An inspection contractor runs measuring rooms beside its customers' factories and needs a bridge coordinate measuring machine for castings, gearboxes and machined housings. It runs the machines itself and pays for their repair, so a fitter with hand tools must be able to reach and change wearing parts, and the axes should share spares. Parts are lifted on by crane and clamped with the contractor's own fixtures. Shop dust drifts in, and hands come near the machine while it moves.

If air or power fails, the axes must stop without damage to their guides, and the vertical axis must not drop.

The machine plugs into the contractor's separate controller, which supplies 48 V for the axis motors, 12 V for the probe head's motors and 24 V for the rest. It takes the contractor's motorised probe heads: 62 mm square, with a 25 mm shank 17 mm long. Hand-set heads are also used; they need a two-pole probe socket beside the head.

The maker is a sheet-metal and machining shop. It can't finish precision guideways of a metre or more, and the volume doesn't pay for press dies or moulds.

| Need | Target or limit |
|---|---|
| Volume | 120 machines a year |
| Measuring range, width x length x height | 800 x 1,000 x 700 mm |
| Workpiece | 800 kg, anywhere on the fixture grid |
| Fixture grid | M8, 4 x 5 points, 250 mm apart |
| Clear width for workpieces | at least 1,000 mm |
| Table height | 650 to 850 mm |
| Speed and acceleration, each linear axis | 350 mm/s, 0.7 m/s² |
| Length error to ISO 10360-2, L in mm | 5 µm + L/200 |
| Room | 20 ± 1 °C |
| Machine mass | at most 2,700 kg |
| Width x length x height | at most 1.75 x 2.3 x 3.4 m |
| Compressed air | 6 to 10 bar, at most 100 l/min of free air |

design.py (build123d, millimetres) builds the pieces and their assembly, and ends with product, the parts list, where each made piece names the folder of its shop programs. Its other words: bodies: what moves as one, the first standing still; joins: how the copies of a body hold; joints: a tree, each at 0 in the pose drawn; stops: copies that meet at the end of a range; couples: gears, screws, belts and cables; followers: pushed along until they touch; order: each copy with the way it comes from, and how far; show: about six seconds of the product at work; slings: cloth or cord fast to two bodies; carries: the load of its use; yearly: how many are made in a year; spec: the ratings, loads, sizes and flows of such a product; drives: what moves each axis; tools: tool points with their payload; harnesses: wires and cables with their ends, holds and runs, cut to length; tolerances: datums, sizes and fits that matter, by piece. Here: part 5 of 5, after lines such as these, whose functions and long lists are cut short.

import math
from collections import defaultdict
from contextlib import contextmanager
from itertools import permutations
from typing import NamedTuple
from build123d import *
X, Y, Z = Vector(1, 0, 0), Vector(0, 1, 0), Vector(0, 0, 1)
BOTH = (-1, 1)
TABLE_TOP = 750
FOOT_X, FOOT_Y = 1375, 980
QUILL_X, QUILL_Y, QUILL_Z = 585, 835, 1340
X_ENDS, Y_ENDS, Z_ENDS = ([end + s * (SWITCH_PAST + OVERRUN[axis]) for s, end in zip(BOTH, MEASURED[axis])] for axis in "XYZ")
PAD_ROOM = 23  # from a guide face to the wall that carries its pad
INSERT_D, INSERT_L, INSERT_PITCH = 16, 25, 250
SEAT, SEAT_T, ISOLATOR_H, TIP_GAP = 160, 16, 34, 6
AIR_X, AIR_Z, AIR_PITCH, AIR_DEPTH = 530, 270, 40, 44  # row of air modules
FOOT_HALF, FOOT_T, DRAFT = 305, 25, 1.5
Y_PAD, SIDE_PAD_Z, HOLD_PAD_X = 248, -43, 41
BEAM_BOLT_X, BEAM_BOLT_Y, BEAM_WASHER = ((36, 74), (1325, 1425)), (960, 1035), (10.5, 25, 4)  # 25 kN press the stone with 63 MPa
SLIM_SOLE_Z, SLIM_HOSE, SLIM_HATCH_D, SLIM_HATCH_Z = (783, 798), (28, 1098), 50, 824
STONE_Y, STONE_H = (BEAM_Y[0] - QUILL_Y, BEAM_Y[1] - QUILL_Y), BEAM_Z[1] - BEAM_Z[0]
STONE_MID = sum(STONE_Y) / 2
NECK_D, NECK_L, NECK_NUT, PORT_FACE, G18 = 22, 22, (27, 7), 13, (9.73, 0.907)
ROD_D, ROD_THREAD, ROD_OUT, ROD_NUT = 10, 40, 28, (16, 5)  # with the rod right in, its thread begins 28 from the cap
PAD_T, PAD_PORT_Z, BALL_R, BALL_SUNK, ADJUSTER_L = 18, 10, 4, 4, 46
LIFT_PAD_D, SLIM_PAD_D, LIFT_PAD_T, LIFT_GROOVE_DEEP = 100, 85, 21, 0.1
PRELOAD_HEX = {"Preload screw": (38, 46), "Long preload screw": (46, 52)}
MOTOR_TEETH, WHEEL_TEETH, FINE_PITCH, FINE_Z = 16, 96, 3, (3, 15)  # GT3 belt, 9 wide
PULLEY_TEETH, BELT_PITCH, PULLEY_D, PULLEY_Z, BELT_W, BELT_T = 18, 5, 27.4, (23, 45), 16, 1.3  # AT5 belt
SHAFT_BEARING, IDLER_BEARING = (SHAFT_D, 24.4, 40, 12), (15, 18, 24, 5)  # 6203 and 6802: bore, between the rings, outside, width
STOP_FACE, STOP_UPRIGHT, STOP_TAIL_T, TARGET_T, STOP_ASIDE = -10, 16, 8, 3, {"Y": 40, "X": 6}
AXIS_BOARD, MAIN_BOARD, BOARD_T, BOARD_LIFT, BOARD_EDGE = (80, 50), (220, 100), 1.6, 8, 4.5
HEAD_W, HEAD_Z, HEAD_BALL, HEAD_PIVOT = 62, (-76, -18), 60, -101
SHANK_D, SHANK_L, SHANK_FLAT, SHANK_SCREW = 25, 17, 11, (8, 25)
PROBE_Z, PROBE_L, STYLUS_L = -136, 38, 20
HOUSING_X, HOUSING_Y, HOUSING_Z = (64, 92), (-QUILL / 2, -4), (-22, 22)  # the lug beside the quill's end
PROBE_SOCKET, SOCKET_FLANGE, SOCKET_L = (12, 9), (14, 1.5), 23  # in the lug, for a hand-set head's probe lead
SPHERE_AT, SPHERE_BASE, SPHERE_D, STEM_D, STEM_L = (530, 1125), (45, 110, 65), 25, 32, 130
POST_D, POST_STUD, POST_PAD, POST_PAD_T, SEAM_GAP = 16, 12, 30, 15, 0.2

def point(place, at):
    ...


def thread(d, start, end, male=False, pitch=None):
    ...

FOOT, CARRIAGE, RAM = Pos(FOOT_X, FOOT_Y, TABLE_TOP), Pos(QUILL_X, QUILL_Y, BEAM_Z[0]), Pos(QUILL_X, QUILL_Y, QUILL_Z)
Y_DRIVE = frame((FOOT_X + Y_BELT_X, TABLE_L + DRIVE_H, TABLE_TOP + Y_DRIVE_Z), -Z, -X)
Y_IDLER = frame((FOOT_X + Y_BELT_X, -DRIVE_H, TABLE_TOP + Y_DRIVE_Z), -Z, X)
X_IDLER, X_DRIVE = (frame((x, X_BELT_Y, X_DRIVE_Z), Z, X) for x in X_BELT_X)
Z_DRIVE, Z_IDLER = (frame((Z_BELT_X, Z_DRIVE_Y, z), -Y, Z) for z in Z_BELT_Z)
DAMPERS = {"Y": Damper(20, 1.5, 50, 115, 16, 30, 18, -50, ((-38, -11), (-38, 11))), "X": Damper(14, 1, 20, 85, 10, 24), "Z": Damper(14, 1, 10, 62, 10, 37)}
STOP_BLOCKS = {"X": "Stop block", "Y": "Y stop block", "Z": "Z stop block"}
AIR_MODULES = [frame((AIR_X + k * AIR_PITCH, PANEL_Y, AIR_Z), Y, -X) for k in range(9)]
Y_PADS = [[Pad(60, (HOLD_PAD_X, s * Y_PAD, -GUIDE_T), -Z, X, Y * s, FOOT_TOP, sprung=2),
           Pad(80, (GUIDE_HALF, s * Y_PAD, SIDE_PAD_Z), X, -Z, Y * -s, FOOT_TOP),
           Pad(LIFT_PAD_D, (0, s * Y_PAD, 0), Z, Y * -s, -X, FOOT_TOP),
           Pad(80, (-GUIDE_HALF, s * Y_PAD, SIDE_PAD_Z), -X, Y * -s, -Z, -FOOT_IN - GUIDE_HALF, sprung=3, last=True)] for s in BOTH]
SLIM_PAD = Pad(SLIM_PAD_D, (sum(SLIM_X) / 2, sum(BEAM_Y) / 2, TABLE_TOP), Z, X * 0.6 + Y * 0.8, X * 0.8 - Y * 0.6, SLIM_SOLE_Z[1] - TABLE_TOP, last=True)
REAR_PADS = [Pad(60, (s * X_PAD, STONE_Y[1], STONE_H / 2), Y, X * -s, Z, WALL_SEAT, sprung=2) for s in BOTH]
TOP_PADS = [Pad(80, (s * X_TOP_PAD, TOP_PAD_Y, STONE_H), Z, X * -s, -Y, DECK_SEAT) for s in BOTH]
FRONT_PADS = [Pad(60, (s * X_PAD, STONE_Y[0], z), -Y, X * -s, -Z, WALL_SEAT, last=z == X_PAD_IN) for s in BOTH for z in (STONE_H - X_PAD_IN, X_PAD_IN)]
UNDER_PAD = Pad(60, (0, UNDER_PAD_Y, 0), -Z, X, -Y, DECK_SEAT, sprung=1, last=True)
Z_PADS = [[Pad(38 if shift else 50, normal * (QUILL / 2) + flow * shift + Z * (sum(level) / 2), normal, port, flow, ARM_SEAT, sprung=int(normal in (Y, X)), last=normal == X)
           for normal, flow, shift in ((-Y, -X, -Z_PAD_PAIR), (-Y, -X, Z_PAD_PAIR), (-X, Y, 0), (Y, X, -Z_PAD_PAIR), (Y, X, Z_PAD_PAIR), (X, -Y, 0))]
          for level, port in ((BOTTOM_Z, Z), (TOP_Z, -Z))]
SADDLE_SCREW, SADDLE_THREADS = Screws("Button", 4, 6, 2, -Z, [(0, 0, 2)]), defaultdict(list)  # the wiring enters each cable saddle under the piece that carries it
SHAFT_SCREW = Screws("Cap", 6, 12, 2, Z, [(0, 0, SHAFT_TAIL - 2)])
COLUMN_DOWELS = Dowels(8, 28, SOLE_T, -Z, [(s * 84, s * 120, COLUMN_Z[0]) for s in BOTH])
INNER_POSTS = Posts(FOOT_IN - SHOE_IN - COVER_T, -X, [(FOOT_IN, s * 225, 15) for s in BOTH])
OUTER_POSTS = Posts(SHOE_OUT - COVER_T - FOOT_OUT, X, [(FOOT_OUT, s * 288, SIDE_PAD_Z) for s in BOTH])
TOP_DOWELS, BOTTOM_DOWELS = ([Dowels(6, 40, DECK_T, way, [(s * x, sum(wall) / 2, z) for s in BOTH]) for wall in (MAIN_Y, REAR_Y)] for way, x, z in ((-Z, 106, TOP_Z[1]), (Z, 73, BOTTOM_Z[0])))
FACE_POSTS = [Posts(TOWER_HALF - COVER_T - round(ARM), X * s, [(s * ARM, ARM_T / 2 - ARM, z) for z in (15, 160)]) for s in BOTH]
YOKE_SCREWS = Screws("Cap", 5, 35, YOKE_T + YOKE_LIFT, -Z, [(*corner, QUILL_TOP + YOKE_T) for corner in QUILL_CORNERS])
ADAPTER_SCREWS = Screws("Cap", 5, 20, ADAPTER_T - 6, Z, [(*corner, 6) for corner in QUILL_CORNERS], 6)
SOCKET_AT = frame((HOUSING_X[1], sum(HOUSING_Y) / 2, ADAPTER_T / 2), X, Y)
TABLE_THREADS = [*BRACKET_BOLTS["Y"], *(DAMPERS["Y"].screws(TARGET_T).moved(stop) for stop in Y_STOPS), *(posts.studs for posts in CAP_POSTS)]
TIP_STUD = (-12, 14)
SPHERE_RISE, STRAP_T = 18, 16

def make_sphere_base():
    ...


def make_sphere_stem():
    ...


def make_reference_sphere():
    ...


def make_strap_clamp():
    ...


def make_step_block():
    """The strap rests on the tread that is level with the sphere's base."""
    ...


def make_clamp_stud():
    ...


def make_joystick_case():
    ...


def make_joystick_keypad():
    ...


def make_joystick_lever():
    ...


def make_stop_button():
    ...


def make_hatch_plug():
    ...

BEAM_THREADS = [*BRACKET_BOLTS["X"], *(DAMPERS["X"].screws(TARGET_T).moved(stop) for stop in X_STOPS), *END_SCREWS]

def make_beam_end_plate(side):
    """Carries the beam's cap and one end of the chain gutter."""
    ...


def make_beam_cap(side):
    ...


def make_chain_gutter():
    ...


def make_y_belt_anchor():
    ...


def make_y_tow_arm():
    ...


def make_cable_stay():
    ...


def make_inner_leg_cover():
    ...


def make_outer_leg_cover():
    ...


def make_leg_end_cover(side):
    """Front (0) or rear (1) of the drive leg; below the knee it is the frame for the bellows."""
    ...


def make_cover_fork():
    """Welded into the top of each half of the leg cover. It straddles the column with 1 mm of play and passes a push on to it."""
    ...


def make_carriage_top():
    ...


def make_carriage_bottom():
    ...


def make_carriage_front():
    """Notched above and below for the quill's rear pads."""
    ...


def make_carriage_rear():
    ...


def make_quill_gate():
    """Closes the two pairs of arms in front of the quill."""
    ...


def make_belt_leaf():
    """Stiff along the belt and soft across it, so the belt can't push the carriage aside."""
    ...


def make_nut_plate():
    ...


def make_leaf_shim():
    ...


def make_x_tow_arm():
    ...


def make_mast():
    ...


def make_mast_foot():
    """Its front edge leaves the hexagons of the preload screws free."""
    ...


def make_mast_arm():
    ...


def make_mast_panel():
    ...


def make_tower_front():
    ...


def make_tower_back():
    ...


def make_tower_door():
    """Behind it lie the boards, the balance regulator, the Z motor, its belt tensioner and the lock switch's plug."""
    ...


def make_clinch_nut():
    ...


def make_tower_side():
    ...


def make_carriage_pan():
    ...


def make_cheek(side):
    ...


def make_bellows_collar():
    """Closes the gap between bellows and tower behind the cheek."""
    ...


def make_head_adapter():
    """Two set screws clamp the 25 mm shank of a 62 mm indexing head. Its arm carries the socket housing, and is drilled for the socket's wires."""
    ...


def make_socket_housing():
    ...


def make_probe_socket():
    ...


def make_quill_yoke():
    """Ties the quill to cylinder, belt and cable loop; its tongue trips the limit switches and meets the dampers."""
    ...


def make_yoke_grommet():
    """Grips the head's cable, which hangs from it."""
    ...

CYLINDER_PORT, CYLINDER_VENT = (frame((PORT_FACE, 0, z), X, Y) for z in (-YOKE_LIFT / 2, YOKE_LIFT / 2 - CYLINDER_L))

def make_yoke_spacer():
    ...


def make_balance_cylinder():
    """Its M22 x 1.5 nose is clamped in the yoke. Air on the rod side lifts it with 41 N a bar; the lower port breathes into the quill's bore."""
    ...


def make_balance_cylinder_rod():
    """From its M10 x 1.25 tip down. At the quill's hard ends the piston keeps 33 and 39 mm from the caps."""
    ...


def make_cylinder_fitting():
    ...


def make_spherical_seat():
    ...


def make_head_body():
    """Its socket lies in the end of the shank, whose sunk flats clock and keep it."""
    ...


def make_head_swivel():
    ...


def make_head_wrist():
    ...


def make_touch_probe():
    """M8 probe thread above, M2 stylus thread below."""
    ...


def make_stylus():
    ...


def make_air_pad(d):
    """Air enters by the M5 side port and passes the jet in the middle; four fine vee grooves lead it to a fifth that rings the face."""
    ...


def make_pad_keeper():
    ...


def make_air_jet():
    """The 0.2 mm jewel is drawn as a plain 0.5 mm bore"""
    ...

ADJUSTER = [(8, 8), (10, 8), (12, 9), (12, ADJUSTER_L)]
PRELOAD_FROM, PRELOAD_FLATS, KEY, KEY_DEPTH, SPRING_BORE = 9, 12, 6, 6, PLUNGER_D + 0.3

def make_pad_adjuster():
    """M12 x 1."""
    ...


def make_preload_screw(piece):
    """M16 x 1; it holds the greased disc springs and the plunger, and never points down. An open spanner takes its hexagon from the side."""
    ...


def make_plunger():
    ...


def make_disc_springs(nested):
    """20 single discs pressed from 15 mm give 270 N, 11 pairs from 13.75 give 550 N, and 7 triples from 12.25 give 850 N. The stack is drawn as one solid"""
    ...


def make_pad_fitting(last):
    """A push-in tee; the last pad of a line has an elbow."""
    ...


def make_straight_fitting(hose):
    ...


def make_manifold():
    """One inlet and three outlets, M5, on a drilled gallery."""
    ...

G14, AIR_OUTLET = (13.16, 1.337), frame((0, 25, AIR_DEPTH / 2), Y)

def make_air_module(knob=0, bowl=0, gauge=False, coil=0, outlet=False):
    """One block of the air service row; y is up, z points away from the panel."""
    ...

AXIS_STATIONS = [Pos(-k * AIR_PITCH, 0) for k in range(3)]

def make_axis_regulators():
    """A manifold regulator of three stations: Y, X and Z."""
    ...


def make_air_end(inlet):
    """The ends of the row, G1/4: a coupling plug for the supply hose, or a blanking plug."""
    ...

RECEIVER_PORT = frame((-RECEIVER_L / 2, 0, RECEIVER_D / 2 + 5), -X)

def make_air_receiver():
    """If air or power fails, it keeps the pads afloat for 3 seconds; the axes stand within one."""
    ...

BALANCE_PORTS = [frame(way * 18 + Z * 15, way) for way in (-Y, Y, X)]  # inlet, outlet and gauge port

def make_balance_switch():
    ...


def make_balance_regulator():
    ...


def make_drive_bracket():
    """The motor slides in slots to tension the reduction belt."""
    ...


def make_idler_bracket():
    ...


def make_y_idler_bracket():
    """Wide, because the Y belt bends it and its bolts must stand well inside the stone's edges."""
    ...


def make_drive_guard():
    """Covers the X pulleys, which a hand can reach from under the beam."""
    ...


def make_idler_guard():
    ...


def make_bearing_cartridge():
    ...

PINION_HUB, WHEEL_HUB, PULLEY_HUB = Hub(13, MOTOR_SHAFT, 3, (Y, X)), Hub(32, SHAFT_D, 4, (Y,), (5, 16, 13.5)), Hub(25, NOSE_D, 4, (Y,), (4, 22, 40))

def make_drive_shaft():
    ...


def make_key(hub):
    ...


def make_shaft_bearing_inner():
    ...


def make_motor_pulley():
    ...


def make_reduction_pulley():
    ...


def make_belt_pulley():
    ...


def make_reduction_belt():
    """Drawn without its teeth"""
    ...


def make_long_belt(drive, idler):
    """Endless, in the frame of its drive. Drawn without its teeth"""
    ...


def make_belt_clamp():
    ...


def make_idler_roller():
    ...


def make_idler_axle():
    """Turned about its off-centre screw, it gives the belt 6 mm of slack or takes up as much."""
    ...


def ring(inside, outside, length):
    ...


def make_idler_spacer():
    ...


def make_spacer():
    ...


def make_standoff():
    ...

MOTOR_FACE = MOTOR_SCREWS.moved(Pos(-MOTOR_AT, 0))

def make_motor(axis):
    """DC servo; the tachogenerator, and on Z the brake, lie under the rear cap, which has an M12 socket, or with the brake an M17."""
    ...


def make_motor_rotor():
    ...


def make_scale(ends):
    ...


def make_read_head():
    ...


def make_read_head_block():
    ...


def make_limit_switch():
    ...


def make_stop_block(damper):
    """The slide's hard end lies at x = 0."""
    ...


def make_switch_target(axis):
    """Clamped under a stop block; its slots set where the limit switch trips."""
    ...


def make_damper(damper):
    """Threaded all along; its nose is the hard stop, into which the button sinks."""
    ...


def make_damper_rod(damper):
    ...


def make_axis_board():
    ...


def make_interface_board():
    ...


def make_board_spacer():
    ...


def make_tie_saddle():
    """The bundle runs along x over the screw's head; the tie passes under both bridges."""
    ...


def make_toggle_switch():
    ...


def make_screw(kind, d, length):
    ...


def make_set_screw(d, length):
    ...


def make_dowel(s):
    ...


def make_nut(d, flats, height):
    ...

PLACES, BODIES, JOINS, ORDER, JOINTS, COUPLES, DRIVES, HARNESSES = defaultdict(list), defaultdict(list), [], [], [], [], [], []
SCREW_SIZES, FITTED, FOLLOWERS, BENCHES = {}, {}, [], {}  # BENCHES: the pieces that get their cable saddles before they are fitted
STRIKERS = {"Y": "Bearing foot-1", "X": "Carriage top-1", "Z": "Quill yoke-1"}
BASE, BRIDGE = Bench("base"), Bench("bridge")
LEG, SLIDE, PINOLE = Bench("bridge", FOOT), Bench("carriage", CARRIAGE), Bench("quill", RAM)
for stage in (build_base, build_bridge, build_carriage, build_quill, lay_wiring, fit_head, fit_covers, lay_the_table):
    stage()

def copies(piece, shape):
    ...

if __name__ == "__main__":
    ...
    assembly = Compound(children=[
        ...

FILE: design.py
        *copies("Left beam end plate", make_beam_end_plate(0)),  # Left beam end plate
        *copies("Right beam end plate", make_beam_end_plate(1)),  # Right beam end plate
        *copies("Left beam cap", make_beam_cap(0)),  # Left beam cap
        *copies("Right beam cap", make_beam_cap(1)),  # Right beam cap
        *copies("Chain gutter", make_chain_gutter()),  # Chain gutter
        *copies("Y belt anchor", make_y_belt_anchor()),  # Y belt anchor
        *copies("Y tow arm", make_y_tow_arm()),  # Y tow arm
        *copies("Cable stay", make_cable_stay()),  # Cable stay
        *copies("X tow arm", make_x_tow_arm()),  # X tow arm
        *copies("Y switch target", make_switch_target("Y")),  # Y switch target
        *copies("X switch target", make_switch_target("X")),  # X switch target
        *copies("Drive bracket", make_drive_bracket()),  # Drive bracket
        *copies("Idler bracket", make_idler_bracket()),  # Idler bracket
        *copies("Y idler bracket", make_y_idler_bracket()),  # Y idler bracket
        *copies("Quill yoke", make_quill_yoke()),  # Quill yoke
        *copies("Leaf shim", make_leaf_shim()),  # Leaf shim
        *copies("Nut plate", make_nut_plate()),  # Nut plate
        *copies("Stop block", make_stop_block(DAMPERS["X"])),  # Stop block
        *copies("Y stop block", make_stop_block(DAMPERS["Y"])),  # Y stop block
        *copies("Z stop block", make_stop_block(DAMPERS["Z"])),  # Z stop block
        *copies("Drive guard", make_drive_guard()),  # Drive guard
        *copies("Idler guard", make_idler_guard()),  # Idler guard
        *copies("Cover fork", make_cover_fork()),  # Cover fork
        *copies("Hatch plug", make_hatch_plug()),  # Hatch plug
        *copies("Inner leg cover", make_inner_leg_cover()),  # Inner leg cover
        *copies("Outer leg cover", make_outer_leg_cover()),  # Outer leg cover
        *copies("Front leg cover", make_leg_end_cover(0)),  # Front leg cover
        *copies("Rear leg cover", make_leg_end_cover(1)),  # Rear leg cover
        *copies("Carriage top", make_carriage_top()),  # Carriage top
        *copies("Carriage bottom", make_carriage_bottom()),  # Carriage bottom
        *copies("Carriage front", make_carriage_front()),  # Carriage front
        *copies("Carriage rear", make_carriage_rear()),  # Carriage rear
        *copies("Quill gate", make_quill_gate()),  # Quill gate
        *copies("Belt leaf", make_belt_leaf()),  # Belt leaf
        *copies("Mast", make_mast()),  # Mast
        *copies("Mast foot", make_mast_foot()),  # Mast foot
        *copies("Mast arm", make_mast_arm()),  # Mast arm
        *copies("Mast panel", make_mast_panel()),  # Mast panel
        *copies("Tower front", make_tower_front()),  # Tower front
        *copies("Tower back", make_tower_back()),  # Tower back
        *copies("Tower side", make_tower_side()),  # Tower side
        *copies("Tower door", make_tower_door()),  # Tower door
        *copies("Clinch nut M4", make_clinch_nut()),  # Clinch nut M4
        *copies("Carriage pan", make_carriage_pan()),  # Carriage pan
        *copies("Left cheek", make_cheek(0)),  # Left cheek
        *copies("Right cheek", make_cheek(1)),  # Right cheek
        *copies("Bellows collar", make_bellows_collar()),  # Bellows collar
        *copies("Head adapter", make_head_adapter()),  # Head adapter
        *copies("Socket housing", make_socket_housing()),  # Socket housing
        *copies("Probe socket", make_probe_socket()),  # Probe socket
        *copies("Yoke spacer", make_yoke_spacer()),  # Yoke spacer
        *copies("Balance cylinder", make_balance_cylinder()),  # Balance cylinder
        *copies("Balance cylinder rod", make_balance_cylinder_rod()),  # Balance cylinder rod
        *copies("Cylinder fitting", make_cylinder_fitting()),  # Cylinder fitting
        *copies("Cylinder nut", make_nut(NECK_D, *NECK_NUT)),  # Cylinder nut
        *copies("Rod nut", make_nut(ROD_D, *ROD_NUT)),  # Rod nut
        *copies("Spherical seat", make_spherical_seat()),  # Spherical seat
        *copies("Head body", make_head_body()),  # Head body
        *copies("Head swivel", make_head_swivel()),  # Head swivel
        *copies("Head wrist", make_head_wrist()),  # Head wrist
        *copies("Touch probe", make_touch_probe()),  # Touch probe
        *copies("Stylus", make_stylus()),  # Stylus
        *copies("Air pad 100", make_air_pad(LIFT_PAD_D)),  # Air pad 100
        *copies("Air pad 85", make_air_pad(SLIM_PAD_D)),  # Air pad 85
        *copies("Air pad 80", make_air_pad(80)),  # Air pad 80
        *copies("Air pad 60", make_air_pad(60)),  # Air pad 60
        *copies("Air pad 50", make_air_pad(50)),  # Air pad 50
        *copies("Air pad 38", make_air_pad(38)),  # Air pad 38
        *copies("Air jet", make_air_jet()),  # Air jet
        *copies("Pad keeper", make_pad_keeper()),  # Pad keeper
        *copies("Pad adjuster", make_pad_adjuster()),  # Pad adjuster
        *copies("Preload screw", make_preload_screw("Preload screw")),  # Preload screw
        *copies("Long preload screw", make_preload_screw("Long preload screw")),  # Long preload screw
        *copies("Plunger", make_plunger()),  # Plunger
        *copies("Disc springs", make_disc_springs(1)),  # Disc springs
        *copies("Paired disc springs", make_disc_springs(2)),  # Paired disc springs
        *copies("Tripled disc springs", make_disc_springs(3)),  # Tripled disc springs
        *copies("Pad tee", make_pad_fitting(False)),  # Pad tee
        *copies("Pad elbow", make_pad_fitting(True)),  # Pad elbow
        *copies("Fitting 4", make_straight_fitting(4)),  # Fitting 4
        *copies("Fitting 6", make_straight_fitting(6)),  # Fitting 6
        *copies("Air manifold", make_manifold()),  # Air manifold
        *copies("Shut-off valve", make_air_module(knob=20)),  # Shut-off valve
        *copies("Water separator", make_air_module(bowl=55)),  # Water separator
        *copies("Fine filter", make_air_module(bowl=60)),  # Fine filter
        *copies("Main regulator", make_air_module(knob=45, gauge=True)),  # Main regulator
        *copies("Solenoid valve", make_air_module(coil=35)),  # Solenoid valve
        *copies("Pressure switch", make_air_module(coil=28, outlet=True)),  # Pressure switch
        *copies("Axis regulators", make_axis_regulators()),  # Axis regulators
        *copies("Air inlet", make_air_end(True)),  # Air inlet
        *copies("Air plug", make_air_end(False)),  # Air plug
        *copies("Balance regulator", make_balance_regulator()),  # Balance regulator
        *copies("Balance switch", make_balance_switch()),  # Balance switch
        *copies("Air receiver", make_air_receiver()),  # Air receiver
        *copies("Bearing cartridge", make_bearing_cartridge()),  # Bearing cartridge
        *copies("Drive shaft", make_drive_shaft()),  # Drive shaft
        *copies("Idler roller", make_idler_roller()),  # Idler roller
        *copies("Idler axle", make_idler_axle()),  # Idler axle
        *copies("Idler spacer", make_idler_spacer()),  # Idler spacer
        *copies("Spacer", make_spacer()),  # Spacer
        *copies("Standoff", make_standoff()),  # Standoff
        *copies("Wheel key", make_key(WHEEL_HUB)),  # Wheel key
        *copies("Pulley key", make_key(PULLEY_HUB)),  # Pulley key
        *copies("Motor pulley", make_motor_pulley()),  # Motor pulley
        *copies("Reduction pulley", make_reduction_pulley()),  # Reduction pulley
        *copies("Belt pulley", make_belt_pulley()),  # Belt pulley
        *copies("Reduction belt", make_reduction_belt()),  # Reduction belt
        *copies("Y belt", make_long_belt(Y_DRIVE, Y_IDLER)),  # Y belt
        *copies("X belt", make_long_belt(X_DRIVE, X_IDLER)),  # X belt
        *copies("Z belt", make_long_belt(Z_DRIVE, Z_IDLER)),  # Z belt
        *copies("Belt clamp", make_belt_clamp()),  # Belt clamp
        *copies("Y motor", make_motor("Y")),  # Y motor
        *copies("Y motor rotor", make_motor_rotor()),  # Y motor rotor
        *copies("X motor", make_motor("X")),  # X motor
        *copies("X motor rotor", make_motor_rotor()),  # X motor rotor
        *copies("Z motor", make_motor("Z")),  # Z motor
        *copies("Z motor rotor", make_motor_rotor()),  # Z motor rotor
        *copies("Y scale", make_scale(Y_ENDS)),  # Y scale
        *copies("X scale", make_scale(X_ENDS)),  # X scale
        *copies("Z scale", make_scale(Z_ENDS)),  # Z scale
        *copies("Read head", make_read_head()),  # Read head
        *copies("Read head block", make_read_head_block()),  # Read head block
        *copies("Limit switch", make_limit_switch()),  # Limit switch
        *copies("Y damper", make_damper(DAMPERS["Y"])),  # Y damper
        *copies("Y damper rod", make_damper_rod(DAMPERS["Y"])),  # Y damper rod
        *copies("X damper", make_damper(DAMPERS["X"])),  # X damper
        *copies("X damper rod", make_damper_rod(DAMPERS["X"])),  # X damper rod
        *copies("Z damper", make_damper(DAMPERS["Z"])),  # Z damper
        *copies("Z damper rod", make_damper_rod(DAMPERS["Z"])),  # Z damper rod
        *copies("Axis board", make_axis_board()),  # Axis board
        *copies("Interface board", make_interface_board()),  # Interface board
        *copies("Board spacer", make_board_spacer()),  # Board spacer
        *copies("Sphere base", make_sphere_base()),  # Sphere base
        *copies("Sphere stem", make_sphere_stem()),  # Sphere stem
        *copies("Reference sphere", make_reference_sphere()),  # Reference sphere
        *copies("Strap clamp", make_strap_clamp()),  # Strap clamp
        *copies("Step block", make_step_block()),  # Step block
        *copies("Clamp stud", make_clamp_stud()),  # Clamp stud
        *copies("Joystick case", make_joystick_case()),  # Joystick case
        *copies("Joystick keypad", make_joystick_keypad()),  # Joystick keypad
        *copies("Joystick lever", make_joystick_lever()),  # Joystick lever
        *copies("Stop button", make_stop_button()),  # Stop button
        *copies("Bearing 6203 inner", make_shaft_bearing_inner()),  # Bearing 6203 inner
        *copies("Bearing 6203 outer", ring(SHAFT_BEARING[1] + 0.04, SHAFT_BEARING[2], SHAFT_BEARING[3])),  # Bearing 6203 outer
        *copies("Bearing 6802 inner", ring(IDLER_BEARING[0], IDLER_BEARING[1], IDLER_BEARING[3])),  # Bearing 6802 inner
        *copies("Bearing 6802 outer", ring(IDLER_BEARING[1] + 0.04, IDLER_BEARING[2], IDLER_BEARING[3])),  # Bearing 6802 outer
        *copies("Locknut M12", make_nut(12, 18, 6)),  # Locknut M12
        *copies("Locknut M16", make_nut(16, 24, 8)),  # Locknut M16
        *copies("Foot nut", make_nut(16, 24, 8)),  # Foot nut
        *copies("Tip stop nut", make_nut(12, 18, 6)),  # Tip stop nut
        *copies("Locknut M14", make_nut(14, 17, 5)),  # Locknut M14
        *copies("Locknut M20", make_nut(20, 24, 6)),  # Locknut M20
        *copies("Nut M4", make_nut(4, 7, 3.2)),  # Nut M4
        *copies("Nut M8", make_nut(8, 13, 6.8)),  # Nut M8
        *copies("Large washer M6", ring(6.6, 22, SHAFT_SCREW.grip)),  # Large washer M6
        *copies("Beam washer", ring(*BEAM_WASHER)),  # Beam washer
        *copies("Dowel 6x40", make_dowel(TOP_DOWELS[0])),  # Dowel 6x40
        *copies("Dowel 8x28", make_dowel(COLUMN_DOWELS)),  # Dowel 8x28
        *copies("Washer M8", ring(8.4, 16, 1.6)),  # Washer M8
        *copies("Set screw M3x4", make_set_screw(3, 4)),  # Set screw M3x4
        *copies("Set screw M4x5", make_set_screw(4, 5)),  # Set screw M4x5
        *copies("Set screw M8x25", make_set_screw(*SHANK_SCREW)),  # Set screw M8x25
        *copies("Toggle switch", make_toggle_switch()),  # Toggle switch
        *copies("Switch nut", make_nut(12, 14, 2)),  # Switch nut
        *copies("Tie saddle", make_tie_saddle()),  # Tie saddle
        *copies("Yoke grommet", make_yoke_grommet()),  # Yoke grommet
        *copies("Button screw M4x6", make_screw("Button", 4, 6)),  # Button screw M4x6
        *copies("Button screw M4x10", make_screw("Button", 4, 10)),  # Button screw M4x10
        *copies("Button screw M4x12", make_screw("Button", 4, 12)),  # Button screw M4x12
        *copies("Button screw M5x10", make_screw("Button", 5, 10)),  # Button screw M5x10
        *copies("Button screw M6x20", make_screw("Button", 6, 20)),  # Button screw M6x20
        *copies("Button screw M6x30", make_screw("Button", 6, 30)),  # Button screw M6x30
        *copies("Cap screw M3x6", make_screw("Cap", 3, 6)),  # Cap screw M3x6
        *copies("Cap screw M3x20", make_screw("Cap", 3, 20)),  # Cap screw M3x20
        *copies("Cap screw M3x35", make_screw("Cap", 3, 35)),  # Cap screw M3x35
        *copies("Cap screw M4x10", make_screw("Cap", 4, 10)),  # Cap screw M4x10
        *copies("Cap screw M4x25", make_screw("Cap", 4, 25)),  # Cap screw M4x25
        *copies("Cap screw M4x30", make_screw("Cap", 4, 30)),  # Cap screw M4x30
        *copies("Cap screw M4x35", make_screw("Cap", 4, 35)),  # Cap screw M4x35
        *copies("Cap screw M4x50", make_screw("Cap", 4, 50)),  # Cap screw M4x50
        *copies("Cap screw M5x12", make_screw("Cap", 5, 12)),  # Cap screw M5x12
        *copies("Cap screw M5x20", make_screw("Cap", 5, 20)),  # Cap screw M5x20
        *copies("Cap screw M5x35", make_screw("Cap", 5, 35)),  # Cap screw M5x35
        *copies("Cap screw M6x12", make_screw("Cap", 6, 12)),  # Cap screw M6x12
        *copies("Cap screw M6x16", make_screw("Cap", 6, 16)),  # Cap screw M6x16
        *copies("Cap screw M6x20", make_screw("Cap", 6, 20)),  # Cap screw M6x20
        *copies("Cap screw M6x35", make_screw("Cap", 6, 35)),  # Cap screw M6x35
        *copies("Cap screw M6x40", make_screw("Cap", 6, 40)),  # Cap screw M6x40
        *copies("Cap screw M8x20", make_screw("Cap", 8, 20)),  # Cap screw M8x20
        *copies("Cap screw M8x25", make_screw("Cap", 8, 25)),  # Cap screw M8x25
        *copies("Cap screw M8x45", make_screw("Cap", 8, 45)),  # Cap screw M8x45
        *copies("Cap screw M10x35", make_screw("Cap", 10, 35)),  # Cap screw M10x35
        *copies("Cap screw M10x200", make_screw("Cap", 10, 200)),  # Cap screw M10x200
    ])


# ======== Product
S235, S355, DC01, LEADED, ALU, SHEET = "mild steel S235", "structural steel S355", "steel DC01", "free-cutting steel 11SMnPb30", "aluminium 6061-T6", "aluminium 5052-H32"
TEAL, WHITE, GREY, DARK, BLACK = "#1f7c94 paint", "#d9d8cc paint", "#6b6f73 paint", "#303032 anodised", "black plastic"
ZINC, ANODISED, HARD = "zinc steel", "aluminium", "#55524c anodised"
HEAD, JOYSTICK_BOX = "motorised indexing probe head with two gear motors", "joystick box with stop button"
AIR_SET = "air service combination G1/4, sold assembled: shut-off valve, filters of 5 and 0.01 um, regulator 6 bar, solenoid valve 24 V 2 W with non-return, pressure switch 5 bar, three regulators 5.5 bar"
CYLINDER = "pneumatic cylinder ISO 6432, bore 25, stroke 800, low-friction seals, long rod thread, 7 bar"
MOTORS = {"Y": "DC servo motor 48 V 120 W, 2000 rpm, 0.57 N m, with tachogenerator", "X": "DC servo motor 48 V 60 W, 2000 rpm, 0.29 N m, with tachogenerator",
          "Z": "DC servo motor 48 V 60 W, 2000 rpm, 0.29 N m, with tachogenerator and 24 V spring brake of 1.5 N m"}


def made(material, finish, **more):
    return {"material": material, "finish": finish, **more}


def bought(name, finish, material, grams, **more):
    return {"bought": name, "finish": finish, "material": material, "grams": grams, **more}


def threads_of(sets):
    return [t for s in sets for t in s.threads()]


def pad_threads(pads):
    return [thread(pad.thread, point(pad.place, Z * PAD_ROOM), point(pad.place, Z * pad.seat), pitch=1) for pad in pads]


def port_threads(ports):
    return [thread(5, port.position, point(port, Z * -6)) for port in ports]


def granite(kind, grams, screws):
    """The shop cuts no stone: a stone works supplies it lapped, with steel thread inserts and dowel bushes bonded in. These are drawn as holes in the stone"""
    return bought(f"lapped granite {kind}, DIN 876 grade 000", "#3a3937 stone", "granite", grams, threads=threads_of(screws))


def fitting(kind, hose):
    return bought(f"push-in {kind} fitting M5 for {hose} mm hose", "nickel", "brass", 4, threads=[thread(5, Z * 0, Z * -3, True)])


def air_unit(stations=()):
    count = len(stations) or 1
    ends = [thread(G14[0], (x, 0, AIR_DEPTH / 2), (x - s * 11, 0, AIR_DEPTH / 2), pitch=G14[1]) for s, x in zip(BOTH, ((0.5 - count) * AIR_PITCH, AIR_PITCH / 2))]
    return bought(AIR_SET, "#b8bcc0 paint", "aluminium", 220 * count, threads=ends + port_threads(station * AIR_OUTLET for station in stations))

def pulley(kind, grams, hub, span):
    return bought(f"timing pulley {kind}", "aluminium", "aluminium", grams, threads=[thread(hub.set_screw, *(way * (d / 2) + Z * (span[1] + 4) for d in (hub.d, hub.bore))) for way in hub.ways])


def damper_unit(axis, grams, joules):
    d = DAMPERS[axis]
    name = f"adjustable hydraulic shock absorber M{d.d} x {d.pitch}, stroke {d.stroke}, {joules} J, with return spring and stop collar"
    return {f"{axis} damper": bought(name, "blackened steel", "steel", grams, threads=[thread(d.d, Z * 0, Z * -d.length, True, d.pitch)]), f"{axis} damper rod": bought(name, "chrome", "steel", grams / 8)}


PIECES = {
    "Table": granite("table", 1917000, TABLE_THREADS + SADDLE_THREADS["Table"]),
    "Beam": granite("straight edge", 120000, BEAM_THREADS),
    "Quill": granite("square bar", 16620, [YOKE_SCREWS, ADAPTER_SCREWS]),
    "Table insert": made("stainless steel 303", "stainless steel", threads=[thread(8, Z * 0, Z * INSERT_L)]),
    "Stand post": made(S355, GREY),
    "Long rail": made(S355, GREY),
    "Tray rail": made(S355, GREY),
    "Cross rail": made(S355, GREY),
    "Post plate": made(S235, GREY),
    "Isolator seat": made(S235, GREY),
    "Service panel": made(S235, GREY),
    "Levelling foot": bought("levelling foot M16, 20 kN", "blackened steel", "steel", 300, threads=[thread(16, Z * 15, Z * 90, True)]),
    "Isolator": bought("rubber-metal machine mount 160 x 34, 20 kN", "black rubber", "rubber NR", 1800, threads=[thread(12, Z * 0, Z * (1 - SEAT_T), True)]),
    "Tip stop": bought("adjustable stop M12 with a rubber-faced plate 50", ZINC, "steel", 150, threads=[thread(12, Z * TIP_STUD[1], Z * TIP_STUD[0], True)]),
    "Front skirt": made(DC01, TEAL),
    "Rear skirt": made(DC01, TEAL),
    "Left skirt": made(DC01, TEAL),
    "Right skirt": made(DC01, TEAL),
    "Chain tray": made(DC01, TEAL),
    "Front guide cap": made(DC01, TEAL),
    "Rear guide cap": made(DC01, TEAL),
    "Grommet": bought("edge grommet", "black rubber", "rubber EPDM", 5),
    "Cover post 35": made(LEADED, ZINC, threads=[thread(8, Z * -3, Z * -POST_STUD, True)]),
    "Cover post 76": made(LEADED, ZINC, threads=[thread(8, Z * -3, Z * -POST_STUD, True)]),
    "Cover post 81": made(LEADED, ZINC, threads=[thread(8, Z * -3, Z * -POST_STUD, True)]),
    "Cover post 91": made(LEADED, ZINC, threads=[thread(8, Z * -3, Z * -POST_STUD, True)]),
    "Cover post 96": made(LEADED, ZINC, threads=[thread(8, Z * -3, Z * -POST_STUD, True)]),
    "Front Y bellows": bought("folded bellows with stiffeners and gliding shoes, Y front", "#1c1c1e paint", "fabric", 450),
    "Rear Y bellows": bought("folded bellows with stiffeners and gliding shoes, Y rear", "#1c1c1e paint", "fabric", 450),
    "Left X bellows": bought("folded bellows with stiffeners and gliding shoes, X left", "#1c1c1e paint", "fabric", 450),
    "Right X bellows": bought("folded bellows with stiffeners and gliding shoes, X right", "#1c1c1e paint", "fabric", 450),
    "Bellows rail": made(ALU, ANODISED),
    "Bellows ledge": made(DC01, GREY),
    "Glide tape": bought("self-adhesive stainless glide tape 10 x 0.5", "stainless steel", "stainless steel 304", 57),
    "Y energy chain": bought("energy chain 100 x 30, R 90", BLACK, "PA6-GF30", 700, flexible=True),
    "X energy chain": bought("energy chain 56 x 30, R 90", BLACK, "PA6-GF30", 390, flexible=True),
    "Bearing foot": made("aluminium A356", "aluminium", threads=pad_threads([pad for chain in Y_PADS for pad in chain[1:]]) + threads_of([INNER_POSTS.studs, OUTER_POSTS.studs])),
    "Hold-down arm": made(ALU, ANODISED, threads=[thread(16, (HOLD_PAD_X, 0, 0), (HOLD_PAD_X, 0, -FOOT_T), pitch=1)]),
    "Column sole": made(S235, GREY),
    "Column shell": made(S235, GREY),
    "Column side": made(S235, GREY),
    "Post pad": made(S235, GREY, threads=[thread(8, Z * 0, Z * POST_PAD_T)]),
    "Lower column rib": made(S235, GREY),
    "Upper column rib": made(S235, GREY),
    "Column head": made(S235, GREY),
    "Slim leg": made(S235, WHITE),
    "Slim leg head": made(S235, WHITE),
    "Slim leg sole": made(S235, WHITE, threads=[thread(12, *((*SLIM_PAD.at[:2], z) for z in SLIM_SOLE_Z), pitch=1)]),
    "Left beam end plate": made(ALU, ANODISED),
    "Right beam end plate": made(ALU, ANODISED),
    "Left beam cap": made(SHEET, TEAL),
    "Right beam cap": made(SHEET, TEAL),
    "Chain gutter": made(DC01, GREY),
    "Y belt anchor": made(S235, ZINC),
    "Y tow arm": made(S235, ZINC),
    "Cable stay": made(S235, ZINC),
    "X tow arm": made(S235, ZINC),
    "Y switch target": made(S235, ZINC),
    "X switch target": made(S235, ZINC),
    "Drive bracket": made(S235, ZINC),
    "Idler bracket": made(S235, ZINC),
    "Y idler bracket": made(S235, ZINC),
    "Quill yoke": made(S235, ZINC),
    "Leaf shim": made(S235, ZINC),
    "Nut plate": made(S235, ZINC),
    **{STOP_BLOCKS[axis]: made(ALU, ANODISED, threads=[thread(d.d, *(point(d.place, Z * (STOP_FACE - x)) for x in (0, STOP_UPRIGHT)), pitch=d.pitch)])
       for axis, d in DAMPERS.items()},
    "Drive guard": made("PA12", "grey plastic"),
    "Idler guard": made("PA12", "grey plastic"),
    "Cover fork": made(SHEET, WHITE),
    "Hatch plug": bought("blind grommet for a 50 mm hole", "#d9d8cc plastic", "rubber EPDM", 9),
    "Inner leg cover": made(SHEET, WHITE),
    "Outer leg cover": made(SHEET, WHITE),
    "Front leg cover": made(SHEET, WHITE),
    "Rear leg cover": made(SHEET, WHITE),
    "Carriage top": made(ALU, ANODISED, threads=pad_threads(TOP_PADS + Z_PADS[1][2:])),
    "Carriage bottom": made(ALU, ANODISED, threads=pad_threads([UNDER_PAD] + Z_PADS[0][2:])),
    "Carriage front": made(ALU, ANODISED, threads=pad_threads(FRONT_PADS)),
    "Carriage rear": made(ALU, ANODISED, threads=pad_threads(REAR_PADS)),
    "Quill gate": made(ALU, ANODISED, threads=pad_threads(Z_PADS[0][:2] + Z_PADS[1][:2]) + threads_of(posts.studs for posts in FACE_POSTS)),
    "Belt leaf": made("stainless steel 304", "stainless steel"),
    "Mast": made(S235, GREY),
    "Mast foot": made(S235, GREY),
    "Mast arm": made(S235, GREY),
    "Mast panel": made(SHEET, ANODISED),
    "Tower front": made(SHEET, WHITE),
    "Tower back": made(SHEET, WHITE),
    "Tower side": made(SHEET, WHITE),
    "Tower door": made(SHEET, WHITE),
    "Clinch nut M4": {"bought": "CLINCH M4"},
    "Carriage pan": made(SHEET, WHITE),
    "Left cheek": made(SHEET, TEAL),
    "Right cheek": made(SHEET, TEAL),
    "Bellows collar": made(SHEET, TEAL),
    "Head adapter": made(ALU, DARK),
    "Socket housing": made(ALU, DARK, threads=[thread(PROBE_SOCKET[0], *((x, SOCKET_AT.position.Y, SOCKET_AT.position.Z) for x in HOUSING_X), pitch=1)]),
    "Probe socket": bought("push-pull panel socket, size 1, 2 poles, M12 x 1", "nickel", "brass", 12, threads=[thread(PROBE_SOCKET[0], Z * 0, Z * -PROBE_SOCKET[1], True, 1)]),
    "Yoke spacer": made(ALU, ANODISED),
    "Balance cylinder": bought(CYLINDER, "stainless steel", "stainless steel 304", 690,
                               threads=[thread(NECK_D, Z * 0, Z * NECK_L, True, 1.5), thread(G18[0], CYLINDER_PORT.position, point(CYLINDER_PORT, Z * -5.5), pitch=G18[1])]),
    "Balance cylinder rod": bought(CYLINDER, "chrome", "stainless steel 304", 570, threads=[thread(ROD_D, Z * 0, Z * -ROD_THREAD, True, 1.25)]),
    "Cylinder fitting": bought("push-in straight fitting G1/8 for 6 mm hose", "nickel", "brass", 11, threads=[thread(G18[0], Z * 0, Z * -4.5, True, G18[1])]),
    "Cylinder nut": bought("mounting nut M22 x 1.5, 27 across flats", ZINC, "steel", 15, threads=[thread(NECK_D, Z * 0, Z * NECK_NUT[1], pitch=1.5)]),
    "Rod nut": {"bought": "ISO4035 M10x1.25"},
    "Spherical seat": bought("spherical washer with seat, DIN 6319, 10.5", "blackened steel", "steel", 12),
    "Head body": bought(HEAD, BLACK, "aluminium", 420),
    "Head swivel": bought(HEAD, BLACK, "aluminium", 160),
    "Head wrist": bought(HEAD, "#2a2a2c paint", "aluminium", 70, threads=[thread(8, Z * PROBE_Z, Z * (PROBE_Z + 7))]),
    "Touch probe": bought("touch-trigger probe, M8", "stainless steel", "steel", 22, threads=[thread(8, Z * 0, Z * 5, True), thread(2, Z * -PROBE_L, Z * (4 - PROBE_L))]),
    "Stylus": bought("stylus M2 x 20 with ruby ball 4", "#b03040 paint", "steel", 0.5, threads=[thread(2, Z * 0, Z * 3, True)]),
    "Air pad 100": made(ALU, HARD),
    "Air pad 85": made(ALU, HARD),
    "Air pad 80": made(ALU, HARD),
    "Air pad 60": made(ALU, HARD),
    "Air pad 50": made(ALU, HARD),
    "Air pad 38": made(ALU, HARD),
    "Air jet": bought("jewel orifice 0.2 in a brass carrier", "brass", "brass", 0.07),
    "Pad keeper": {"bought": "ORING 6x2"},
    "Pad adjuster": made("steel C45", "blackened steel", threads=[thread(12, Z * ADJUSTER[2][1], Z * ADJUSTER_L, True, 1)]),
    **{name: made(LEADED, "blackened steel", threads=[thread(16, Z * PRELOAD_FROM, Z * end, True, 1)]) for name, (end, _) in PRELOAD_HEX.items()},
    "Plunger": made("steel C45", "blackened steel"),
    "Disc springs": bought("stack of 20 disc springs DIN 2093 A10", "blackened steel", "spring steel", 4.5),
    "Paired disc springs": bought("stack of 11 pairs of disc springs DIN 2093 A10", "blackened steel", "spring steel", 5),
    "Tripled disc springs": bought("stack of 7 triples of disc springs DIN 2093 A10", "blackened steel", "spring steel", 4.7),
    "Pad tee": fitting("tee", 4),
    "Pad elbow": fitting("elbow", 4),
    "Fitting 4": fitting("straight", 4),
    "Fitting 6": fitting("straight", 6),
    "Air manifold": made(ALU, ANODISED),
    "Shut-off valve": air_unit(),
    "Water separator": air_unit(),
    "Fine filter": air_unit(),
    "Main regulator": air_unit(),
    "Solenoid valve": air_unit(),
    "Pressure switch": air_unit([Location()]),
    "Axis regulators": air_unit(AXIS_STATIONS),
    "Air inlet": bought("coupling plug G1/4", "brass", "brass", 25, threads=[thread(G14[0], Z * 0, Z * -8, True, G14[1])]),
    "Air plug": bought("blanking plug G1/4", "brass", "brass", 21, threads=[thread(G14[0], Z * 0, Z * -8, True, G14[1])]),
    "Balance regulator": bought("precision regulator M5, relieving, 5 bar", "aluminium", "aluminium", 140, threads=port_threads(BALANCE_PORTS)),
    "Balance switch": bought("pressure switch M5, 24 V, opens under 3.5 bar", "brass", "brass", 25, threads=[thread(5, Z * 0, Z * -4, True)]),
    "Air receiver": bought("air receiver 2 litres, 16 bar, with feet", "stainless steel", "stainless steel 304", 1700, threads=port_threads([RECEIVER_PORT])),
    "Bearing cartridge": made(ALU, ANODISED),
    "Drive shaft": made("steel C45", "blackened steel"),
    "Idler roller": made(ALU, ANODISED),
    "Idler axle": made(LEADED, "blackened steel"),
    "Idler spacer": made(LEADED, "blackened steel"),
    "Spacer": made(ALU, ANODISED),
    "Standoff": made(ALU, ANODISED),
    "Wheel key": bought("parallel key DIN 6885 A 5 x 5 x 16", "steel", "steel", 3),
    "Pulley key": bought("parallel key DIN 6885 A 4 x 4 x 22", "steel", "steel", 2.7),
    "Motor pulley": pulley("GT3, 16 teeth", 7, PINION_HUB, FINE_Z),
    "Reduction pulley": pulley("GT3, 96 teeth", 210, WHEEL_HUB, FINE_Z),
    "Belt pulley": pulley("AT5, 18 teeth", 35, PULLEY_HUB, PULLEY_Z),
    "Reduction belt": bought("timing belt GT3, 402 x 9", "black rubber", "rubber CR", 9),
    # Pitch lengths are twice the centre distance and 94, as the belts ride the smooth idlers on their teeth
    "Y belt": bought("endless timing belt 16 AT5 x 4000, steel cord", "#d8d8cc plastic", "TPU", 200),
    "X belt": bought("endless timing belt 16 AT5 x 2630, steel cord", "#d8d8cc plastic", "TPU", 130),
    "Z belt": bought("endless timing belt 16 AT5 x 1870, steel cord", "#d8d8cc plastic", "TPU", 90),
    "Belt clamp": bought("clamp plate for 16 AT5 belt", "aluminium", "aluminium", 12),
    "Y motor": bought(MOTORS["Y"], "black paint", "steel", 1500, threads=MOTOR_FACE.threads()),
    "Y motor rotor": bought(MOTORS["Y"], "steel", "steel", 220),
    "X motor": bought(MOTORS["X"], "black paint", "steel", 1100, threads=MOTOR_FACE.threads()),
    "X motor rotor": bought(MOTORS["X"], "steel", "steel", 220),
    "Z motor": bought(MOTORS["Z"], "black paint", "steel", 1500, threads=MOTOR_FACE.threads()),
    "Z motor rotor": bought(MOTORS["Z"], "steel", "steel", 220),
    "Y scale": bought("gold tape scale, 20 um, self-adhesive, cut for Y", "brass", "steel", 9),
    "X scale": bought("gold tape scale, 20 um, self-adhesive, cut for X", "brass", "steel", 9),
    "Z scale": bought("gold tape scale, 20 um, self-adhesive, cut for Z", "brass", "steel", 9),
    "Read head": bought("optical read head 5 V, 0.5 um, with reference mark", "#3a3d42 paint", "aluminium", 45),
    "Read head block": made(ALU, ANODISED),
    "Limit switch": bought("inductive limit switch 24 V, 5 mm, normally closed", "#e0a020 plastic", "PBT-GF30", 14),
    **damper_unit("Y", 200, 60),
    **damper_unit("X", 72, 25),
    **damper_unit("Z", 56, 15),
    "Axis board": made("FR4", "green plastic"),
    "Interface board": made("FR4", "green plastic"),
    "Board spacer": bought("hex spacer M3 x 8, male-female", "brass", "brass", 1.7, threads=[thread(3, Z * 0, Z * -6, True), thread(3, Z * BOARD_LIFT, Z * 2)]),
    "Sphere base": made("steel C45", "blackened steel", threads=[thread(8, Z * SPHERE_BASE[2], Z * (SPHERE_BASE[2] - 14))]),
    "Sphere stem": made(LEADED, "blackened steel", threads=[thread(8, Z * -3, Z * -12, True)]),
    "Reference sphere": bought("reference sphere 25, M6", "chrome", "steel", 70, threads=[thread(6, Z * 0, Z * -8, True)]),
    "Strap clamp": bought("strap clamp DIN 6314, M8", "blackened steel", "steel", 270),
    "Step block": bought("step block DIN 6318", "blackened steel", "steel", 700),
    "Clamp stud": {"bought": "ROD M8x130", "finish": "blackened steel"},
    "Joystick case": bought(JOYSTICK_BOX, "#333336 plastic", "ABS", 600),
    "Joystick keypad": bought(JOYSTICK_BOX, "#dcdcd4 plastic", "ABS", 90),
    "Joystick lever": bought(JOYSTICK_BOX, BLACK, "ABS", 30),
    "Stop button": bought(JOYSTICK_BOX, "#a02018 plastic", "ABS", 4),
    "Bearing 6203 inner": {"bought": "BEARING 6203"},
    "Bearing 6203 outer": {"bought": "BEARING 6203"},
    "Bearing 6802 inner": {"bought": "BEARING 6802"},
    "Bearing 6802 outer": {"bought": "BEARING 6802"},
    "Locknut M12": {"bought": "ISO4035 M12x1"},
    "Locknut M16": {"bought": "ISO4035 M16x1"},
    "Foot nut": {"bought": "ISO4035 M16"},
    "Tip stop nut": {"bought": "ISO4035 M12"},
    "Locknut M14": bought("mounting nut M14 x 1, 17 across flats", ZINC, "steel", 4, threads=[thread(14, Z * 0, Z * 5, pitch=1)]),
    "Locknut M20": bought("mounting nut M20 x 1.5, 24 across flats", ZINC, "steel", 9, threads=[thread(20, Z * 0, Z * 6, pitch=1.5)]),
    "Nut M4": {"bought": "ISO4032 M4"},
    "Nut M8": {"bought": "ISO4032 M8"},
    "Large washer M6": bought("large washer ISO 7094, 6.6 x 22 x 2", ZINC, "steel", 5.4),
    "Beam washer": bought("heavy washer DIN 7349, 10.5 x 25 x 4", ZINC, "steel", 13),
    "Dowel 6x40": {"bought": "ISO2338 6x40"},
    "Dowel 8x28": {"bought": "ISO2338 8x28"},
    "Washer M8": {"bought": "ISO7089 M8"},
    "Set screw M3x4": {"bought": "ISO4026 M3x4"},
    "Set screw M4x5": {"bought": "ISO4026 M4x5"},
    "Set screw M8x25": {"bought": "ISO4026 M8x25"},
    "Toggle switch": bought("toggle switch 24 V, M12 bush", "nickel", "brass", 25, threads=[thread(12, Z * 0, Z * 9, True, 0.75)]),
    "Switch nut": bought("panel nut M12 x 0.75", "nickel", "brass", 1, threads=[thread(12, Z * 0, Z * 2, pitch=0.75)]),
    "Tie saddle": bought("cable tie saddle for M4", "white plastic", "PA6", 0.7),
    "Yoke grommet": bought("strain-relief grommet for a 9 mm hole and a 6 mm cable", "black rubber", "rubber EPDM", 0.5),
    **{name: {"bought": f"ISO4762 M{s.d}x{s.length}"} if s.kind == "Cap" else {"bought": f"ISO7380 M{s.d}x{s.length}", "finish": ZINC} for name, s in SCREW_SIZES.items()},
}
SLIDES = [("Y", "base", "bridge", FOOT.position, Y, [end - FOOT_Y for end in Y_ENDS]),
          ("X", "bridge", "carriage", point(CARRIAGE, (0, STONE_MID, STONE_H / 2)), X, [end - QUILL_X for end in X_ENDS]),
          ("Z", "carriage", "quill", point(CARRIAGE, (0, 0, STONE_H / 2)), Z, [end - QUILL_Z for end in Z_ENDS])]
STYLUS_REACH, TOUCH = HEAD_PIVOT - PROBE_Z + PROBE_L + STYLUS_L - 2, SPHERE_D / 2 + 2.1
TO_SPHERE = Vector(*SPHERE_AT, TABLE_TOP + SPHERE_BASE[2] + STEM_L + SPHERE_RISE) - point(RAM, Z * (HEAD_PIVOT - STYLUS_REACH))


def probe(x, y, z, seconds):
    """Brings the stylus ball to a place beside the reference sphere's centre."""
    return {"move": dict(zip("XYZ", TO_SPHERE + Vector(x, y, z))), "seconds": seconds}


product = {
    "name": "Bridge coordinate measuring machine 800 x 1000 x 700",
    "yearly": 120,
    "pieces": {name: piece if "bought" in piece else {"folder": name.lower().replace(" ", "_").replace("-", "_"), **piece} for name, piece in PIECES.items()},
    "bodies": dict(BODIES),
    "joins": JOINS,
    "joints": [*({"name": name, "type": "slide", "on": on, "moves": moves, "at": at, "axis": axis, "range": span} for name, on, moves, at, axis, span in SLIDES),
               {"name": "B", "type": "hinge", "on": "quill", "moves": "swivel", "at": point(RAM, Z * HEAD_Z[0]), "axis": Z, "range": [-180, 180]},
               {"name": "A", "type": "hinge", "on": "swivel", "moves": "wrist", "at": point(RAM, Z * HEAD_PIVOT), "axis": -X, "range": [0, 105]},
               *JOINTS],
    "stops": [{"joint": name, "at": end, "between": [STRIKERS[name], damper]} for name, *_, span in SLIDES for end, damper in zip(span, FITTED[name + " dampers"])],
    "followers": FOLLOWERS,
    "couples": COUPLES,
    # At 0.7 m/s2, Y needs 210 N for 300 kg and X 50 N for 69 kg. Z needs 35 N, as the air cylinder carries the quill's weight.
    # The head locks in a three-point seat every 7.5 degrees
    "drives": [*DRIVES, *({"joint": joint, "by": by, "rated": 0.45, "peak": 0.6, "speed": 26, "brake": True}
                          for joint, by in (("B", ["Head body-1", "Head swivel-1"]), ("A", ["Head swivel-1", "Head wrist-1"])))],
    "tools": [{"on": "Stylus-1", "at": point(RAM, Z * (HEAD_PIVOT - STYLUS_REACH)), "payload_kg": 0.1}],
    "slings": [*([name, "base", "bridge"] for name in ("Front Y bellows-1", "Rear Y bellows-1", "Y energy chain-1")),
               *([name, "bridge", "carriage"] for name in ("Left X bellows-1", "Right X bellows-1", "X energy chain-1"))],
    # 48 V, 3.1 A to Y (peak 6.2) and 1.6 A each to X and Z (peak 4.8): PWM amplifiers, J2, relays K3 to K5, motor cables; these also bring back the tachos.
    # 24 V, 0.25 A: J1, fuse F1 of 0.5 A, trunk cables, axis boards. It feeds the limit switches and the quill's lock switch, which go to the controller's inputs, and the balance switch, which holds K2.
    # 5 V, 0.12 A: made on each axis board for its read head; the counts go down the trunk as RS-422 pairs. All scales lie on granite in a room at 20 C, so no temperature is sensed.
    # Z brake, 24 V 0.25 A: from the stop circuit's RUN through the Z motor cable to the controller's low-side output BRAKE. Air valve, 24 V 0.08 A: the controller's output AIR_ON.
    # Head motors, 12 V 0.3 A, their angle sensors and the probe's contact: J3, the head cable and the quill cable. The probe's pair goes on to the socket beside the head.
    # Mains stays in the controller. Cable screens go to the boards' screws and so to the frame, and back to the controller's earth by J1 to J3.
    # The stop button on the joystick box opens two channels, by way of the controller and J1; so do the limit switches. The first also runs through the pressure switch and K2,
    # holds K1 and enables the amplifiers. The second is RUN: without it the Z brake sets, and K3 to K5 take the motors off the amplifiers and put them on braking resistors,
    # which stop Y within 105 mm (350 N) and X within 50 mm. All five relays are force-guided, and K1 can be started again only while K3 to K5 have dropped.
    "harnesses": HARNESSES,
    # The carriage is screwed up square on the bench, and its dowel holes are reamed through deck and wall together
    "tolerances": {"together": [[f"Carriage {level}", f"Carriage {wall}"] for level in ("top", "bottom") for wall in ("front", "rear")]},
    "order": ORDER,
    "carries": [{"on": ["Table-1"], "newtons": 7850}],
    "show": [probe(0, 0, 40, 1.2), probe(0, 0, TOUCH, 0.4), probe(30, 0, 30, 0.3), probe(30, 0, 0, 0.3), probe(TOUCH, 0, 0, 0.3), probe(40, 0, 0, 0.3),
             {"move": {"X": 480, "Y": -260, "Z": 280, "A": 60, "B": 60}, "seconds": 2.3},
             {"move": {"X": -200, "Y": -480, "Z": -300, "A": 0, "B": 0}, "seconds": 2.3},
             {"move": {"X": 0, "Y": 0, "Z": 0}, "seconds": 1.5}],
    "spec": {"grams": 2400000,
             "volts": 48,
             "flows": [{"of": "air", "bar": 6, "in": point(AIR_MODULES[0], (AIR_PITCH, 0, AIR_DEPTH / 2)), "out": point(AIR_MODULES[-1] * AIR_OUTLET, Z * 10), "bore": 2}]},
}
